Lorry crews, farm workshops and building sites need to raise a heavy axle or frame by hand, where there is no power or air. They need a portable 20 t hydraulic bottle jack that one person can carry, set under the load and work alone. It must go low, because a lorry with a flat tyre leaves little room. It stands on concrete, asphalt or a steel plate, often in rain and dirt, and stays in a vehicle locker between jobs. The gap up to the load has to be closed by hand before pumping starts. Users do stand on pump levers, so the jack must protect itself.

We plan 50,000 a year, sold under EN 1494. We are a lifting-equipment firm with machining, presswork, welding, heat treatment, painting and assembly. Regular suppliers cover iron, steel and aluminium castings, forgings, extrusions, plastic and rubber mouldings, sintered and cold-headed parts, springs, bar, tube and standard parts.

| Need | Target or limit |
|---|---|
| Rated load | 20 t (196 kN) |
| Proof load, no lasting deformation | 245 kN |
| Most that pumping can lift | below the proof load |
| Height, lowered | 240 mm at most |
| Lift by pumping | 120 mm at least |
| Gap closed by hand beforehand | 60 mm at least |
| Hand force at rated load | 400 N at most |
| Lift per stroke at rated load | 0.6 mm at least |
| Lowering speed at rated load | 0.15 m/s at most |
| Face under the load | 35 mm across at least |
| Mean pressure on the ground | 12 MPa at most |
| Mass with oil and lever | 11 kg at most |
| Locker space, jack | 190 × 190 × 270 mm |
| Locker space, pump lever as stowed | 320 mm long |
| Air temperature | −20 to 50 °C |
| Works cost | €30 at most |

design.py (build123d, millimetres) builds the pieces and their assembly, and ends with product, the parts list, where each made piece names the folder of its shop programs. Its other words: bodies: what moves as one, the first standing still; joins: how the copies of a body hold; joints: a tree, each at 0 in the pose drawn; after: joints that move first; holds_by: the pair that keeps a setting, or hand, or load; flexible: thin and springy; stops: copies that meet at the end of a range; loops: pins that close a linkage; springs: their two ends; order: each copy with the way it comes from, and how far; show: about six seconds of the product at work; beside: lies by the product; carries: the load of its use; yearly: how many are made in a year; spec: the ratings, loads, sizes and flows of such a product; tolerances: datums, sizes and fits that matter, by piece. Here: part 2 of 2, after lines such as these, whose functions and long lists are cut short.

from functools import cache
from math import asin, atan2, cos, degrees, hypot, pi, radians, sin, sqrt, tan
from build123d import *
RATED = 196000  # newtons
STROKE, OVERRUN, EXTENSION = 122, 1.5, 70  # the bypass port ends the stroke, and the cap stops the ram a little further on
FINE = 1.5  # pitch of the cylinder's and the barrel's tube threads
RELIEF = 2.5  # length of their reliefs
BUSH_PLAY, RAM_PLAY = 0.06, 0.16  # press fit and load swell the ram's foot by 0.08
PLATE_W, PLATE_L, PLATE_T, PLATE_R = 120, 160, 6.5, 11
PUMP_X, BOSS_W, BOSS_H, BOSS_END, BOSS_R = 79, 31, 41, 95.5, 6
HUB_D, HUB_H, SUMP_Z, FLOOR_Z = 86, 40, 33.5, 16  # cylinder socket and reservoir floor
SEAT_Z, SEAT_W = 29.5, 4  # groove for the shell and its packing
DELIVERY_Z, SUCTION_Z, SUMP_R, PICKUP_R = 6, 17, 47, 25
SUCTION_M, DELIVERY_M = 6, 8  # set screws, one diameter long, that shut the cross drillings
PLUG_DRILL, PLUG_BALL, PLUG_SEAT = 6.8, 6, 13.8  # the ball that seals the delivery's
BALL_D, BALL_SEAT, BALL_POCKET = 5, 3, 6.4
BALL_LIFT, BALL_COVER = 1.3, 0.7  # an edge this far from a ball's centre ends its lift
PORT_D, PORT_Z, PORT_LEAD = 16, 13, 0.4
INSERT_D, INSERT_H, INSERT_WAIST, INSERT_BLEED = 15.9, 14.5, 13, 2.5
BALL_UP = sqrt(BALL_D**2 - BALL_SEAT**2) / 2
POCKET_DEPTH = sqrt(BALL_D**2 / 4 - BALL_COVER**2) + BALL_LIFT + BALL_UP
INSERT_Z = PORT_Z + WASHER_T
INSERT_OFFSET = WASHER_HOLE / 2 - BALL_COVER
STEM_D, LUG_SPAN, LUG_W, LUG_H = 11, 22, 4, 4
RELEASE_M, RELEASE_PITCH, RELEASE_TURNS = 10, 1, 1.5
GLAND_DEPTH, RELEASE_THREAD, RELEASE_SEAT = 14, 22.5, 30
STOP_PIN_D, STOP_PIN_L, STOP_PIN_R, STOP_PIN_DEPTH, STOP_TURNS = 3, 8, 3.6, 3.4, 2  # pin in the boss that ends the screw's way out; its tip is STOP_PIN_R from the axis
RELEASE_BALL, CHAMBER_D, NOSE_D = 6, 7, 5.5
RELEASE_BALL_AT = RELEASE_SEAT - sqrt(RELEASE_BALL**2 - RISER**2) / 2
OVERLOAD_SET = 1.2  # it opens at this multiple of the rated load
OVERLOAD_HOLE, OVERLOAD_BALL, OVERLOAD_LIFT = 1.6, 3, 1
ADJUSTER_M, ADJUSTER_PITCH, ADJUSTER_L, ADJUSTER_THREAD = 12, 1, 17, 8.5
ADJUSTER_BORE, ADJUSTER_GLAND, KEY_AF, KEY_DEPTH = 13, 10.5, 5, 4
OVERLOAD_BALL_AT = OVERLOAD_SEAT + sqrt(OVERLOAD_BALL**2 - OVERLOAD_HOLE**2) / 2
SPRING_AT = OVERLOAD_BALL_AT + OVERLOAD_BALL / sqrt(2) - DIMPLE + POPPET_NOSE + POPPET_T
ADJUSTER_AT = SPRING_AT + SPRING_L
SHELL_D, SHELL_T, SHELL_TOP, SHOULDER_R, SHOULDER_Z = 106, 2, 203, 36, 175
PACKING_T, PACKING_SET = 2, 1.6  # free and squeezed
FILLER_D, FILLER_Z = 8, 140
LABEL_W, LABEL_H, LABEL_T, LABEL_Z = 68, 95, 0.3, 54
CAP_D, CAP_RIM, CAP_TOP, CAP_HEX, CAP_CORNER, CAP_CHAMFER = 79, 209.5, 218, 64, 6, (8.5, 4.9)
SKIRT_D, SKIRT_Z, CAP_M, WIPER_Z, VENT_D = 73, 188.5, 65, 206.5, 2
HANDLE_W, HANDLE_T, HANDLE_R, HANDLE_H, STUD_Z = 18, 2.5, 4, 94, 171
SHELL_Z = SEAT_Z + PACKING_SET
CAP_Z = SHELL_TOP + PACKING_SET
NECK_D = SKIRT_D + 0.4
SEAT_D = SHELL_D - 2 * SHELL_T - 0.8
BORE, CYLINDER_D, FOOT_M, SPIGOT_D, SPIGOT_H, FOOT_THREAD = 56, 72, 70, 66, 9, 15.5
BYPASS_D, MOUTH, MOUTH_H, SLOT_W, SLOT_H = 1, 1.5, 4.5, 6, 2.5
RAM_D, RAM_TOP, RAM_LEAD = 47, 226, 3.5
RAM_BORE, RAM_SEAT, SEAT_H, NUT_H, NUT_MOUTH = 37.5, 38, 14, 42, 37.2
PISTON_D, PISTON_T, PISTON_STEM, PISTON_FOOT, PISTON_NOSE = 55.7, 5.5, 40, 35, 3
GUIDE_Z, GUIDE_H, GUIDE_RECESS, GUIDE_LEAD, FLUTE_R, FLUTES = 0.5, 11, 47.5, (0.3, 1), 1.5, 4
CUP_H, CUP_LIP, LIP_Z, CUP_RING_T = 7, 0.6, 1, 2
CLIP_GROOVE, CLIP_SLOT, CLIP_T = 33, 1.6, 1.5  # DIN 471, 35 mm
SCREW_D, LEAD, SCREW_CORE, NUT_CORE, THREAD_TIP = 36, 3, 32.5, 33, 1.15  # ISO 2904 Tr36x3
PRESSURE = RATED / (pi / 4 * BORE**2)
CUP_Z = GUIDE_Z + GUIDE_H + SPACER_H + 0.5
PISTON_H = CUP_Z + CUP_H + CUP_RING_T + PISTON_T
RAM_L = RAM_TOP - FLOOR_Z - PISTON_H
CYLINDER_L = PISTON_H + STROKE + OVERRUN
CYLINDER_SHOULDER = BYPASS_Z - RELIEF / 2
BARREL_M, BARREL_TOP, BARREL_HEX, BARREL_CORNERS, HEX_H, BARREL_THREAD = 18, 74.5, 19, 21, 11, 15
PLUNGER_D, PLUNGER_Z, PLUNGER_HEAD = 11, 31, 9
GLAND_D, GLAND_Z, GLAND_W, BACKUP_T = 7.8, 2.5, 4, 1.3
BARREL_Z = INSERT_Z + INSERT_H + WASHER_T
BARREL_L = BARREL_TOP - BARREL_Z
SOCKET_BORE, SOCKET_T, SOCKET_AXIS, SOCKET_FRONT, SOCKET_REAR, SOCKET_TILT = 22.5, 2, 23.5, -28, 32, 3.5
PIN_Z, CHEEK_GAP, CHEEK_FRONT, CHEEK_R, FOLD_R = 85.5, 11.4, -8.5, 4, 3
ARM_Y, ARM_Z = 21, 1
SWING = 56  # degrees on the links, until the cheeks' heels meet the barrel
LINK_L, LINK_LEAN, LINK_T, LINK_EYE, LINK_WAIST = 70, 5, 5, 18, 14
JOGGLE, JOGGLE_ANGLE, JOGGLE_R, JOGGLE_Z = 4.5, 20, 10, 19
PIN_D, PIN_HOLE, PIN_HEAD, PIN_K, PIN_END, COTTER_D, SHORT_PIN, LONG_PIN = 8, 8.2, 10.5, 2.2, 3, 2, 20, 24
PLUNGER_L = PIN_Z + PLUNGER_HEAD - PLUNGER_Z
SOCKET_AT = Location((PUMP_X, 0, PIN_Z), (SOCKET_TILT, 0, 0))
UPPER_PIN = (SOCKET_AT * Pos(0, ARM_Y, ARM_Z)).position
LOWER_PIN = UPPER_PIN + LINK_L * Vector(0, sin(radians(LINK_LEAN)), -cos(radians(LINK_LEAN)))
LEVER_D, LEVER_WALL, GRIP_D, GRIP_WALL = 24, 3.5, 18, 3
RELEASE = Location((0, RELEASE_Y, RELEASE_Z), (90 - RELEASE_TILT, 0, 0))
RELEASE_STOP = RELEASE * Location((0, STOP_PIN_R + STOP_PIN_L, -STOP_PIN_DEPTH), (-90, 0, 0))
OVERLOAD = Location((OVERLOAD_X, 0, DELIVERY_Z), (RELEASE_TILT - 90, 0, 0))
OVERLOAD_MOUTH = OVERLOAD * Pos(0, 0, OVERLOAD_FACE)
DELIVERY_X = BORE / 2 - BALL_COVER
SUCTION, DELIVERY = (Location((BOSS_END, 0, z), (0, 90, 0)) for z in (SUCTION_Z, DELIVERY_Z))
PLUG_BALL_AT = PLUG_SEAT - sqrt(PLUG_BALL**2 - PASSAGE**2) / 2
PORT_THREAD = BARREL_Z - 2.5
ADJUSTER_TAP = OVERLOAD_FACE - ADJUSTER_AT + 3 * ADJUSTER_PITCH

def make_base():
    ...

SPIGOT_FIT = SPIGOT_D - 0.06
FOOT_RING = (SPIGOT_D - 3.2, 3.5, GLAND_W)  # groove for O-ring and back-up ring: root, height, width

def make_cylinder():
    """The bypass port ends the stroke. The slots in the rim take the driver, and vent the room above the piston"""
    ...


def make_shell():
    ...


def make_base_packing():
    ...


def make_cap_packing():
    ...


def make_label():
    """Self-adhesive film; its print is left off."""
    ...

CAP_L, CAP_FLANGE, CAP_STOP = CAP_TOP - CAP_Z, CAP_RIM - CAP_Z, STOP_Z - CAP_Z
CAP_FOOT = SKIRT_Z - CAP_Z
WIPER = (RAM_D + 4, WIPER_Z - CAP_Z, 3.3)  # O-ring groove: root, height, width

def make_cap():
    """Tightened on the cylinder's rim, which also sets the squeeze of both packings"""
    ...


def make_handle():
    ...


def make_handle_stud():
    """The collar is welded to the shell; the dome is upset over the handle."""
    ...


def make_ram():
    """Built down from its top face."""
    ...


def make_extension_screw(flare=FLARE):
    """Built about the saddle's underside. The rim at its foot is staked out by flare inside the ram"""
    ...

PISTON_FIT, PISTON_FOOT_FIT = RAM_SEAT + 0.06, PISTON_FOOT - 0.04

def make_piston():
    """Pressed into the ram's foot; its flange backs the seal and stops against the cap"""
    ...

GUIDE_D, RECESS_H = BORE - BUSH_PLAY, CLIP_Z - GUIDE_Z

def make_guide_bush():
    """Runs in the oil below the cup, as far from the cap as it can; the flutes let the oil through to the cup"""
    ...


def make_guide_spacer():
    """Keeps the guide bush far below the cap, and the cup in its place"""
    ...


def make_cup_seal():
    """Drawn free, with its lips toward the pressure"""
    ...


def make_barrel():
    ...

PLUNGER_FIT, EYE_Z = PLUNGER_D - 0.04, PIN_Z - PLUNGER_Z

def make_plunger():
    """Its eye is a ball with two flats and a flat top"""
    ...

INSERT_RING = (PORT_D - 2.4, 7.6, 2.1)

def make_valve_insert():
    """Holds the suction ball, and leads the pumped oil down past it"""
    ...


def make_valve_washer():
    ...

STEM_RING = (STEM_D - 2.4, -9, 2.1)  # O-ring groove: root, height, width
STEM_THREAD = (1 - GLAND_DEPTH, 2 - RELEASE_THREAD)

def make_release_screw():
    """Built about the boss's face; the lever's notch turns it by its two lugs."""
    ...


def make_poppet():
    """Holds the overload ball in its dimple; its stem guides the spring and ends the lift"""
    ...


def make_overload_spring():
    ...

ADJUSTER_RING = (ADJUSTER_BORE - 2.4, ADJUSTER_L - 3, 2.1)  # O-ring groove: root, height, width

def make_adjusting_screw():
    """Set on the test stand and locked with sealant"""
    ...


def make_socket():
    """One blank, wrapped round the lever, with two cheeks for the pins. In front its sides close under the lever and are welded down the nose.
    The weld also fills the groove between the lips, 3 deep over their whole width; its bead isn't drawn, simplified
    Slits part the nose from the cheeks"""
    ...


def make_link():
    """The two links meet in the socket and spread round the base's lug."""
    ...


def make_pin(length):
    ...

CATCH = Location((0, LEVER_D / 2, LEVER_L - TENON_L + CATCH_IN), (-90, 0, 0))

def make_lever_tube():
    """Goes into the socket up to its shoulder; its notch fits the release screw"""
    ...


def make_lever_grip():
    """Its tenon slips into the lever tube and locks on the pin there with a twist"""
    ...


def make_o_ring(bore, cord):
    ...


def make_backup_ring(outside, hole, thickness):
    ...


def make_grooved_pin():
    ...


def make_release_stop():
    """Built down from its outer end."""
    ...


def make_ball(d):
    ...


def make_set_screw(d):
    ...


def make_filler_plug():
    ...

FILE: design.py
def make_circlip():
    inner = CLIP_GROOVE / 2
    with BuildPart() as clip:
        with BuildSketch():
            with Locations((0, 0.9)):
                Circle(inner + 3)
            with Locations((0, -inner + 3)):
                Rectangle(15.6, 12, align=(Align.CENTER, Align.MAX))
            Circle(inner + 5.6, mode=Mode.INTERSECT)
            Circle(inner, mode=Mode.SUBTRACT)
            Rectangle(5.6, CLIP_GROOVE, align=(Align.CENTER, Align.MAX), mode=Mode.SUBTRACT)
            with Locations((-5.3, -inner - 2.8), (5.3, -inner - 2.8)):
                Circle(1.25, mode=Mode.SUBTRACT)
        extrude(amount=CLIP_T)
    return clip.part

def make_split_pin():
    """Half-round wire, with the legs opened below the pin."""
    gap = 0.02
    with BuildPart() as pin:
        with BuildLine(Plane.XZ) as wire:
            leg = Line((gap, -PIN_D), (gap, 0))
            bend = JernArc((gap, -PIN_D), (0, -1), 1.75, 60)
            PolarLine(bend @ 1, 7.5, direction=bend % 1)
            foot = TangentArc((gap, 0), (0.65, 1.6), tangent=(0, 1))
            eye = TangentArc((0.65, 1.6), (-0.65, 1.6), tangent=foot % 1)
        with BuildSketch():
            Circle(0.875)
            with Locations((gap, 0)):
                Rectangle(2, 2, align=(Align.MIN, Align.CENTER), mode=Mode.INTERSECT)
        sweep(path=wire.wire())
        split(bisect_by=Plane.YZ)
        mirror(about=Plane.YZ)
    return pin.part


def across(at, x):
    """The place of a pin's head, x to the right of at."""
    return Location(Vector(at) + (x, 0, 0), (0, 90, 0))


def cotter(at, x):
    return Location(Vector(at) + (x, 0, PIN_D / 2), (0, 0, 90))


PLUNGER_PIN = Vector(PUMP_X, 0, PIN_Z)
CHEEK_X, LINK_X = CHEEK_GAP / 2 + SOCKET_T, JOGGLE + LINK_T
SUCTION_BALL = Vector(PUMP_X + INSERT_OFFSET, 0, INSERT_Z + INSERT_H - POCKET_DEPTH + BALL_UP)
DELIVERY_BALL = Vector(DELIVERY_X, 0, FLOOR_Z - POCKET_DEPTH + BALL_UP)
LINKS_AT = Location(LOWER_PIN, (LINK_LEAN, 0, 0))
LEVER_AT = Location((-15, PLATE_L / 2 + 10, LEVER_D / 2), (-90, 0, 180))
PACKING_SINK = (PACKING_T - PACKING_SET) / 2
FOOT_RING_Z = FLOOR_Z + FOOT_RING[1]

if __name__ == "__main__":
    stud, link, washer = make_handle_stud(), make_link(), make_valve_washer()
    ball, short_pin, split_pin = make_ball(BALL_D), make_pin(SHORT_PIN), make_split_pin()
    assembly = Compound(children=[
        Location() * make_base(),  # Base-1
        SUCTION * Pos(0, 0, -1) * make_set_screw(SUCTION_M),  # Suction plug-1
        DELIVERY * Pos(0, 0, -PLUG_BALL_AT) * make_ball(PLUG_BALL),  # Plug ball-1
        DELIVERY * Pos(0, 0, DELIVERY_M + PLUG_BALL / 2 - PLUG_BALL_AT) * make_set_screw(DELIVERY_M),  # Delivery plug-1
        Location((0, 0, FLOOR_Z)) * make_cylinder(),  # Cylinder-1
        Location((0, 0, FOOT_RING_Z - BACKUP_T / 2)) * make_o_ring(62, 2),  # Cylinder O-ring-1
        Location((0, 0, FOOT_RING_Z + GLAND_W / 2 - BACKUP_T)) * make_backup_ring(SPIGOT_D, FOOT_RING[0], BACKUP_T),  # Cylinder back-up ring-1
        Location((0, 0, SEAT_Z - PACKING_SINK)) * make_base_packing(),  # Base packing-1
        Location((0, 0, SHELL_Z)) * make_shell(),  # Shell-1
        Location((0, 0, SHELL_TOP - PACKING_SINK)) * make_cap_packing(),  # Cap packing-1
        Location((0, 0, CAP_Z)) * make_cap(),  # Cap-1
        Location((0, 0, WIPER_Z)) * make_o_ring(46, 2.5),  # Cap O-ring-1
        Location((0, SHELL_D / 2, FILLER_Z), (-90, 0, 0)) * make_filler_plug(),  # Filler plug-1
        Location((0, 0, LABEL_Z)) * make_label(),  # Label-1
        Location((0, 0, STUD_Z)) * make_handle(),  # Carry handle-1
        *[Location((side * SHELL_D / 2, 0, STUD_Z), (0, side * 90, 0)) * stud for side in (1, -1)],  # Handle stud
        Location((0, 0, RAM_TOP)) * make_ram(),  # Ram-1
        Location((0, 0, RAM_TOP)) * make_extension_screw(),  # Extension screw-1
        Location((0, 0, FLOOR_Z)) * make_piston(),  # Piston-1
        Location((0, 0, FLOOR_Z + GUIDE_Z)) * make_guide_bush(),  # Guide bush-1
        Location((0, 0, FLOOR_Z + GUIDE_Z + GUIDE_H)) * make_guide_spacer(),  # Guide spacer-1
        Location((0, 0, FLOOR_Z + CUP_Z)) * make_cup_seal(),  # Cup seal-1
        Location((0, 0, FLOOR_Z + CUP_Z + CUP_H)) * make_backup_ring(BORE, PISTON_STEM, CUP_RING_T),  # Cup back-up ring-1
        Location((0, 0, FLOOR_Z + PISTON_NOSE + 0.05)) * make_circlip(),  # Circlip-1
        *[Location((PUMP_X, 0, z)) * washer for z in (PORT_Z, INSERT_Z + INSERT_H)],  # Valve washer
        Location((PUMP_X, 0, INSERT_Z)) * make_valve_insert(),  # Valve insert-1
        Location((PUMP_X, 0, INSERT_Z + INSERT_RING[1])) * make_o_ring(13, 1.5),  # Insert O-ring-1
        *[Location(at) * ball for at in (SUCTION_BALL, DELIVERY_BALL)],  # Check ball
        Location((PUMP_X, 0, BARREL_Z)) * make_barrel(),  # Pump barrel-1
        Location((PUMP_X, 0, PLUNGER_Z)) * make_plunger(),  # Plunger-1
        Location((PUMP_X, 0, PLUNGER_Z + GLAND_Z + (GLAND_W - BACKUP_T) / 2)) * make_o_ring(7.5, 2),  # Plunger O-ring-1
        Location((PUMP_X, 0, PLUNGER_Z + GLAND_Z + GLAND_W - BACKUP_T)) * make_backup_ring(PLUNGER_D, GLAND_D, BACKUP_T),  # Back-up ring-1
        RELEASE * make_release_screw(),  # Release screw-1
        RELEASE * Pos(0, 0, STEM_RING[1]) * make_o_ring(8.5, 1.5),  # Release O-ring-1
        RELEASE * Pos(0, 0, -RELEASE_BALL_AT) * make_ball(RELEASE_BALL),  # Release ball-1
        RELEASE_STOP * make_release_stop(),  # Release stop-1

        OVERLOAD * Pos(0, 0, OVERLOAD_BALL_AT) * make_ball(OVERLOAD_BALL),  # Overload ball-1
        OVERLOAD * Pos(0, 0, SPRING_AT) * make_poppet(),  # Overload poppet-1
        OVERLOAD * Pos(0, 0, SPRING_AT) * make_overload_spring(),  # Overload spring-1
        OVERLOAD * Pos(0, 0, ADJUSTER_AT) * make_adjusting_screw(),  # Adjusting screw-1
        OVERLOAD * Pos(0, 0, ADJUSTER_AT + ADJUSTER_RING[1]) * make_o_ring(10.5, 1.5),  # Adjuster O-ring-1
        SOCKET_AT * make_socket(),  # Socket-1
        *[LINKS_AT * Rot(0, 0, turn) * link for turn in (0, 180)],  # Link
        *[across(at, CHEEK_X) * short_pin for at in (PLUNGER_PIN, UPPER_PIN)],  # Socket pin
        across(LOWER_PIN, LINK_X) * make_pin(LONG_PIN),  # Lug pin-1

        *[cotter(at, CHEEK_X + PIN_END - SHORT_PIN) * split_pin for at in (PLUNGER_PIN, UPPER_PIN)],  # Split pin
        cotter(LOWER_PIN, LINK_X + PIN_END - LONG_PIN) * split_pin,  # Split pin-3
        LEVER_AT * make_lever_tube(),  # Lever tube-1
        LEVER_AT * CATCH * make_grooved_pin(),  # Lever pin-1
        Location((15, PLATE_L / 2 + 10, GRIP_D / 2), (-90, 0, 180)) * make_lever_grip(),  # Lever grip-1
    ])

RED = "#cc1424 paint"  # enamel on primer; each piece lists its coat, but the jack is sprayed whole once it is assembled
X, Z = [1, 0, 0], [0, 0, 1]
OUTWARD, BACKWARD = Plane(RELEASE).z_dir, Plane(OVERLOAD).z_dir
BAR = HANDLE_H - HANDLE_T
FOLD_BACK, FOLD_FRONT = (180 - degrees(asin(r / hypot(BAR, HANDLE_W / 2)) + atan2(HANDLE_W / 2, BAR)) for r in (SHELL_D / 2, SHELL_D / 2 + LABEL_T))
SCREW_TURN, RELEASE_TURN = 360 * EXTENSION / LEAD, 360 * RELEASE_TURNS
PUMP_FORCE = PRESSURE * pi / 4 * PLUNGER_D**2
PUMP_EFFICIENCY = 0.88  # seals and pins
IN_TANK, IN_PUMP, IN_CYLINDER = [0, SUMP_R, HUB_H + 10], [PUMP_X, 0, BARREL_Z + 0.5], [0, GUIDE_RECESS / 2 - 1.5, FLOOR_Z + 2]


def made(folder, material, finish, **more):
    return {"folder": folder, "material": material, "finish": finish, **more}


def thread(male, d, pitch, start, end, place=Location()):
    return {"male": male, "d": d, "pitch": pitch, "from": (place * Pos(0, 0, start)).position, "to": (place * Pos(0, 0, end)).position}


def on_overload(length):
    return (OVERLOAD * Pos(0, 0, length)).position


def o_ring(size):
    """Of 90 Shore A."""
    return {"bought": f"ORING {size}", "material": "rubber NBR", "finish": "black rubber"}


def oil(start, end, opened, shut, bar=10 * PRESSURE):
    return {"of": "oil", "bar": bar, "in": start, "out": end, "open": opened, "shut": shut}


def fit(d, z, size, place=Location(), **more):
    return {"at": (place * Pos(0, 0, z)).position, "d": d, "size": size, **more}


def level(r, z, within=0.05):
    """A face that sets the packings' squeeze."""
    return {"at": [0, r, z], "place": within}


def held(datum, *features):
    return {"general": "ISO 2768-mK", "datums": [datum], "features": list(features)}


def put(*copies, way=Z, travel=40, **more):
    return {"put": list(copies), "from": way, "travel": travel, **more}


def group(name, first, *steps):
    return {"group": name, "steps": [{"put": [first]}, *steps]}


DOWN, LEFT = [0, 0, -1], [-1, 0, 0]
product = {
    "name": "Hydraulic bottle jack, 20 t",
    "yearly": 50000,
    "pieces": {
        "Base": made("base", "ductile iron", RED, threads=[
            thread(False, FOOT_M, FINE, HUB_H, FLOOR_Z + SPIGOT_H + RELIEF),
            thread(False, BARREL_M, FINE, BOSS_H, PORT_THREAD, Pos(PUMP_X, 0)),
            thread(False, RELEASE_M, RELEASE_PITCH, -GLAND_DEPTH, -RELEASE_THREAD, RELEASE),
            thread(False, ADJUSTER_M, ADJUSTER_PITCH, -ADJUSTER_GLAND, -ADJUSTER_TAP, OVERLOAD_MOUTH)]),
        "Cylinder": made("cylinder", "alloy steel 42CrMo4", "steel", threads=[
            thread(True, FOOT_M, FINE, SPIGOT_H + 1, SPIGOT_H + FOOT_THREAD),
            thread(True, CAP_M, FINE, CYLINDER_L, CYLINDER_SHOULDER + RELIEF)]),
        "Shell": made("shell", "steel DC01", RED),
        "Base packing": made("base_packing", "rubber NBR", "#a81420 rubber"),  # both packings are black under the overspray
        "Cap packing": made("cap_packing", "rubber NBR", "#a81420 rubber"),
        "Cap": made("cap", "ductile iron", RED, threads=[thread(False, CAP_M, FINE, CAP_FOOT, CAP_STOP - RELIEF)]),
        "Label": made("label", "PET", "white plastic", flexible=True),
        "Carry handle": made("carry_handle", "structural steel S355", RED),
        "Handle stud": made("handle_stud", "cold-heading steel C10C", RED, set=True),
        "Ram": made("ram", "alloy steel 42CrMo4", RED),  # painted only above the cap, bright below
        "Extension screw": made("extension_screw", "alloy steel 42CrMo4", RED, set=True),  # its thread is bare and greased
        "Piston": made("piston", "alloy steel 42CrMo4", "steel"),
        "Guide bush": made("guide_bush", "sintered steel", "grey steel"),
        "Guide spacer": made("guide_spacer", "structural steel S355", "steel"),
        "Cup seal": made("cup_seal", "TPU", "#2a5caa plastic"),
        "Valve insert": made("valve_insert", "alloy steel 42CrMo4", "steel"),
        "Valve washer": made("valve_washer", "copper", "copper"),
        "Pump barrel": made("pump_barrel", "alloy steel 42CrMo4", RED, threads=[thread(True, BARREL_M, FINE, 0, BARREL_THREAD)]),
        "Plunger": made("plunger", "alloy steel 42CrMo4", "steel"),
        "Release screw": made("release_screw", "bolt steel 23MnB4", RED, threads=[
            thread(True, RELEASE_M, RELEASE_PITCH, STEM_THREAD[1], STEM_THREAD[0])]),
        "Overload poppet": made("overload_poppet", "bolt steel 23MnB4", "steel"),
        "Overload spring": made("overload_spring", "spring steel", "steel"),
        "Adjusting screw": made("adjusting_screw", "cold-heading steel C10C", RED, threads=[thread(True, ADJUSTER_M, ADJUSTER_PITCH, 0, ADJUSTER_THREAD)]),
        "Socket": made("socket", "case-hardening steel 16MnCr5", RED),
        "Socket pin": made("socket_pin", "bolt steel 23MnB4", RED),
        "Lug pin": made("lug_pin", "bolt steel 23MnB4", RED),
        "Link": made("link", "structural steel S355", RED),
        "Lever tube": made("lever_tube", "steel C45", RED),
        "Lever grip": made("lever_grip", "steel C45", RED),
        "Cylinder O-ring": o_ring("62x2"),
        "Cap O-ring": o_ring("46x2.5"),
        "Insert O-ring": o_ring("13x1.5"),
        "Plunger O-ring": o_ring("7.5x2"),
        "Release O-ring": o_ring("8.5x1.5"),
        "Adjuster O-ring": o_ring("10.5x1.5"),
        "Back-up ring": {"bought": "scarf-cut back-up ring 7.8 x 11 x 1.3", "material": "PTFE", "finish": "white plastic", "grams": 0.13, "flexible": True},
        "Cylinder back-up ring": {"bought": "scarf-cut back-up ring 62.8 x 66 x 1.3", "material": "PTFE", "finish": "white plastic", "grams": 0.9, "flexible": True},
        "Cup back-up ring": {"bought": "scarf-cut back-up ring 40 x 56 x 2", "material": "acetal (POM)", "finish": "white plastic", "grams": 3.4},
        "Overload ball": {"bought": "BALL 3"},
        "Check ball": {"bought": "BALL 5"},
        "Release ball": {"bought": "BALL 6"},
        "Plug ball": {"bought": "BALL 6"},
        "Suction plug": {"bought": "ISO4026 M6x6", "finish": RED},
        "Delivery plug": {"bought": "ISO4026 M8x8", "finish": RED},
        "Filler plug": {"bought": "rubber blanking plug for an 8 mm hole", "material": "rubber NBR", "finish": "black rubber", "grams": 1},
        "Release stop": {"bought": "grooved pin 3 x 8, steel", "material": "mild steel", "finish": RED, "grams": 0.4},
        "Lever pin": {"bought": "grooved pin 4 x 8, round head, steel, ISO 8746", "material": "mild steel", "finish": "zinc steel", "grams": 1.2},
        "Circlip": {"bought": "shaft circlip DIN 471 35 x 1.5, groove 33 x 1.6", "material": "spring steel", "finish": "blackened spring steel", "grams": 4, "flexible": True},
        "Split pin": {"bought": "opened split pin ISO1234 2 x 16, in 8 mm pin", "material": "mild steel", "finish": RED, "grams": 0.4, "flexible": True},  # goes in straight and is bent open
    },
    "bodies": {
        "frame": ["Base-1"],
        "handle": ["Carry handle-1"],
        "ram": ["Ram-1", "Piston-1", "Guide bush-1", "Guide spacer-1", "Cup seal-1", "Cup back-up ring-1", "Circlip-1"],
        "screw": ["Extension screw-1"],
        "plunger": ["Plunger-1", "Plunger O-ring-1", "Back-up ring-1"],
        "socket": ["Socket-1", "Socket pin-1", "Socket pin-2", "Split pin-1", "Split pin-2"],
        "links": ["Link-1", "Link-2"],
        "release": ["Release screw-1", "Release O-ring-1"],
        "suction ball": ["Check ball-1"],
        "delivery ball": ["Check ball-2"],
        "release ball": ["Release ball-1"],
        "overload ball": ["Overload ball-1", "Overload poppet-1"],
    },
    "joins": [
        ["Handle stud-1", "Shell-1", "weld"],  # projection welds
        ["Handle stud-2", "Shell-1", "weld"],
        ["Label-1", "Shell-1", "glue"],
        ["Filler plug-1", "Shell-1", "snap"],
        ["Piston-1", "Ram-1", "press"],
        ["Release stop-1", "Base-1", "press"],
        ["Lever pin-1", "Lever tube-1", "press"],
    ],
    "joints": [
        {"name": "handle", "type": "hinge", "on": "frame", "moves": "handle", "at": [0, 0, STUD_Z], "axis": X,
         "range": [-FOLD_BACK, FOLD_FRONT], "holds_by": "posed"},
        {"name": "lift", "type": "slide", "on": "frame", "moves": "ram", "at": [0, 0, CAP_TOP], "axis": Z,  # oil couples it to the plunger, 1 to 26
         "range": [0, STROKE + OVERRUN], "after": {"handle": -FOLD_BACK}, "holds_by": "load"},
        {"name": "extend", "type": "screw", "on": "ram", "moves": "screw", "at": [0, 0, RAM_TOP], "axis": Z, "pitch": LEAD,
         "range": [0, SCREW_TURN], "after": {"handle": -FOLD_BACK}},
        {"name": "plunger", "type": "slide", "on": "frame", "moves": "plunger", "at": PLUNGER_PIN, "axis": Z},
        {"name": "links", "type": "hinge", "on": "frame", "moves": "links", "at": LOWER_PIN, "axis": X},
        {"name": "pump", "type": "hinge", "on": "links", "moves": "socket", "at": UPPER_PIN, "axis": LEFT,
         "range": [0, SWING], "holds_by": "hand"},  # only the downstroke is loaded
        {"name": "release", "type": "screw", "on": "frame", "moves": "release", "at": RELEASE.position, "axis": OUTWARD,
         "pitch": RELEASE_PITCH, "range": [0, 360 * STOP_TURNS]},
        {"name": "suction valve", "type": "slide", "on": "frame", "moves": "suction ball", "at": SUCTION_BALL, "axis": Z,
         "range": [0, BALL_LIFT], "holds_by": "load"},
        {"name": "delivery valve", "type": "slide", "on": "frame", "moves": "delivery ball", "at": DELIVERY_BALL, "axis": Z,
         "range": [0, BALL_LIFT], "holds_by": "load"},
        {"name": "release valve", "type": "slide", "on": "frame", "moves": "release ball", "at": RELEASE.position, "axis": OUTWARD,
         "range": [0, RELEASE_TURNS * RELEASE_PITCH], "after": {"release": RELEASE_TURN}, "holds_by": "load"},
        {"name": "overload valve", "type": "slide", "on": "frame", "moves": "overload ball", "at": on_overload(OVERLOAD_BALL_AT), "axis": BACKWARD,
         "range": [0, OVERLOAD_LIFT], "holds_by": "load"},
    ],
    "springs": [{"copy": "Overload spring-1", "from": ["overload ball", on_overload(SPRING_AT)], "to": ["frame", on_overload(ADJUSTER_AT)]}],
    "loops": [{"between": ["plunger", "socket"], "at": PLUNGER_PIN, "axis": X}],
    "stops": [
        {"joint": "handle", "at": -FOLD_BACK, "between": ["Carry handle-1", "Shell-1"]},
        {"joint": "handle", "at": FOLD_FRONT, "between": ["Carry handle-1", "Label-1"]},
        {"joint": "lift", "at": 0, "between": ["Piston-1", "Base-1"]},
        {"joint": "lift", "at": STROKE + OVERRUN, "between": ["Piston-1", "Cap-1"]},
        {"joint": "extend", "at": 0, "between": ["Extension screw-1", "Ram-1"]},
        {"joint": "extend", "at": SCREW_TURN, "between": ["Extension screw-1", "Ram-1"]},
        {"joint": "pump", "at": 0, "between": ["Socket-1", "Pump barrel-1"]},
        {"joint": "pump", "at": SWING, "between": ["Socket-1", "Pump barrel-1"]},
        {"joint": "release", "at": 0, "between": ["Release screw-1", "Release ball-1"]},
        {"joint": "release", "at": 360 * STOP_TURNS, "between": ["Release screw-1", "Release stop-1"]},
        {"joint": "overload valve", "at": 0, "between": ["Overload ball-1", "Base-1"]},
        {"joint": "overload valve", "at": OVERLOAD_LIFT, "between": ["Overload poppet-1", "Adjusting screw-1"]},
    ],
    "order": [
        {"put": ["Base-1"]},  # each ball is struck once to coin its seat
        put("Plug ball-1", way=X, travel=20),
        put("Suction plug-1", "Delivery plug-1", way=X, travel=15),  # with locking sealant, as are barrel, cylinder and cap
        put("Release ball-1", way=OUTWARD),
        group("release", "Release screw-1", put("Release O-ring-1", way=-OUTWARD, travel=25)),
        put("@release", way=OUTWARD, travel=30),
        put("Release stop-1", way=Plane(RELEASE).y_dir, travel=20),
        *[put(name, way=BACKWARD, travel=50) for name in ("Overload ball-1", "Overload poppet-1", "Overload spring-1")],
        group("adjuster", "Adjusting screw-1", put("Adjuster O-ring-1", way=-BACKWARD, travel=20)),
        put("@adjuster", way=BACKWARD, travel=25),
        put("Valve washer-1"),
        group("valve", "Valve insert-1", put("Insert O-ring-1", travel=15), put("Check ball-1", travel=15)),
        put("@valve"),
        put("Valve washer-2"),
        put("Pump barrel-1"),
        put("Check ball-2"),
        group("cylinder", "Cylinder-1", put("Cylinder back-up ring-1", way=DOWN, travel=10), put("Cylinder O-ring-1", way=DOWN, travel=10)),
        put("@cylinder"),
        group("ram", "Ram-1",
              put("Extension screw-1", travel=115, lead=LEAD, at=[0, 0, RAM_TOP]),
              *[put(name, way=DOWN, travel=65) for name in ("Piston-1", "Cup back-up ring-1", "Cup seal-1", "Guide spacer-1", "Guide bush-1", "Circlip-1")]),
        put("@ram", travel=200),
        put("Base packing-1", travel=225),
        group("handle", "Carry handle-1", put("Handle stud-1", way=LEFT, travel=10), put("Handle stud-2", way=X, travel=10)),
        group("cap", "Cap-1", put("Cap O-ring-1", travel=15), put("Cap packing-1", way=DOWN, travel=20)),
        group("shell", "Shell-1", put("@handle", travel=50), {"put": ["@cap"], "path": [[0, 0, 18], [0, -100, 0]]}),
        put("@shell", travel=225),
        group("plunger", "Plunger-1", put("Back-up ring-1", way=DOWN, travel=12), put("Plunger O-ring-1", way=DOWN, travel=12)),
        put("@plunger", travel=50),
        put("Link-1", way=X, travel=20),
        put("Link-2", way=[0, 1, 0], travel=30),
        put("Lug pin-1", way=X, travel=30),
        put("Socket-1"),
        put("Socket pin-1", "Socket pin-2", way=X, travel=25),
        put("Split pin-1", "Split pin-2", "Split pin-3", travel=20),
        put("Filler plug-1", way=[0, 1, 0], travel=15),  # after 0.45 l of ISO VG 32 oil, which isn't drawn
        put("Label-1", way=[0, -1, 0], travel=20),
        put("Lever tube-1", "Lever grip-1"),
        put("Lever pin-1", travel=10),
    ],
    "beside": ["Lever tube-1", "Lever pin-1", "Lever grip-1"],
    "carries": [{"on": ["Extension screw-1"], "newtons": RATED}],
    "spec": {
        "size": [157, None, 265],
        "grams": 10200,
        "use": "outdoor",
        "celsius": [-20, 50],
        "work": [{"drive": "pump", "by": "arm", "out": "plunger", "travel": 16.3}],
        "loads": [{"in": "Cylinder-1", "bar": 10 * PRESSURE}, {"in": "Pump barrel-1", "bar": 10 * PRESSURE},
                  {"joint": "pump", "newton_metres": PUMP_FORCE * ARM_Y / 1000 / PUMP_EFFICIENCY}],  # 345 N on the lever, which bears inside the socket
        "flows": [
            oil(IN_TANK, IN_PUMP, {"suction valve": BALL_LIFT}, {"suction valve": 0}, 1),
            oil(IN_PUMP, IN_CYLINDER, {"delivery valve": BALL_LIFT}, {"delivery valve": 0}),
            oil(IN_CYLINDER, IN_TANK, {"release": RELEASE_TURN, "release valve": RELEASE_TURNS * RELEASE_PITCH}, {"release": 0, "release valve": 0}),
            oil(IN_PUMP, IN_TANK, {"overload valve": OVERLOAD_LIFT}, {"overload valve": 0}, 10 * OVERLOAD_SET * PRESSURE)],
    },

    "tolerances": {
        "Base": held([0, 0, FLOOR_Z], fit(SPIGOT_D, FLOOR_Z + SPIGOT_H / 2, "H8", ra=1.6), level((SEAT_D + SEAT_W) / 2, SEAT_Z),
                     fit(PORT_D, INSERT_Z + INSERT_RING[1], "H8", Pos(PUMP_X, 0), ra=1.6),
                     fit(STEM_D, STEM_RING[1], "H8", RELEASE, ra=0.8), fit(ADJUSTER_BORE, -ADJUSTER_GLAND / 2, "H8", OVERLOAD_MOUTH, ra=1.6)),
        "Cylinder": held([BORE / 2 + 2, 0, 0], fit(BORE, CYLINDER_L / 2, "H7", ra=0.2), fit(SPIGOT_FIT, SPIGOT_H - 1, "h7"),
                         fit(*FOOT_RING[:2], "h9", ra=1.6), level(BORE / 2 + MOUTH + 1, CYLINDER_L)),
        "Cap": held([0, RAM_D / 2 + 3, CAP_STOP], fit(RAM_D, CAP_L - 3, "H8", ra=1.6), fit(*WIPER[:2], "H9"), level((SKIRT_D + CAP_D) / 4, 0)),
        "Shell": held([(SHELL_D - SHELL_T) / 2, 0, 0], level(NECK_D / 2 + 1, SHELL_TOP - SHELL_Z, 0.1)),
        "Ram": held([RAM_SEAT / 2 + 2, 0, -RAM_L], fit(RAM_D - RAM_PLAY, -RAM_L / 2, "h7", ra=0.4), fit(RAM_SEAT, SEAT_H / 2 - RAM_L, "H7")),
        "Piston": held([RAM_SEAT / 2 + 2, 0, PISTON_H], fit(PISTON_FIT, PISTON_H + SEAT_H / 2, "h7"), fit(PISTON_D, PISTON_H - PISTON_T / 2, "h9"),
                       fit(PISTON_STEM, CUP_Z + CUP_H / 2, "h9", ra=0.8), fit(PISTON_FOOT_FIT, GUIDE_H - 2, "h7")),
        "Guide bush": held([GUIDE_RECESS / 2, 0, GUIDE_H], fit(GUIDE_D, GUIDE_H / 2, "h7", ra=0.8), fit(PISTON_FOOT, GUIDE_H - 2, "H7")),
        "Pump barrel": held([PLUNGER_D / 2 + 1, 0, 0], fit(PLUNGER_D, BARREL_L / 2, "H7", ra=0.8)),
        "Plunger": held([0, 0, 0], fit(PLUNGER_FIT, PLUNGER_L / 2, "h6", ra=0.4), fit(GLAND_D, GLAND_Z + GLAND_W / 2, "h10")),
        "Valve insert": held([0, INSERT_D / 3, 0], fit(INSERT_D, INSERT_H - 2, "h9"), fit(*INSERT_RING[:2], "h9")),
    },
    "show": [
        {"move": {"handle": -FOLD_BACK}, "seconds": 0.6},
        {"move": {"extend": 2160}, "seconds": 1},
        *[step for k in range(1, 5) for step in (
            {"move": {"pump": SWING, "suction valve": BALL_LIFT, "delivery valve": 0}, "seconds": 0.35},
            {"move": {"pump": 0, "suction valve": 0, "delivery valve": BALL_LIFT, "lift": k * STROKE / 4}, "seconds": 0.45})],
        {"move": {"delivery valve": 0, "release": 90, "release valve": RELEASE_PITCH / 4}, "seconds": 0.5},
        {"move": {"lift": 0}, "seconds": 1.2},
    ],
}
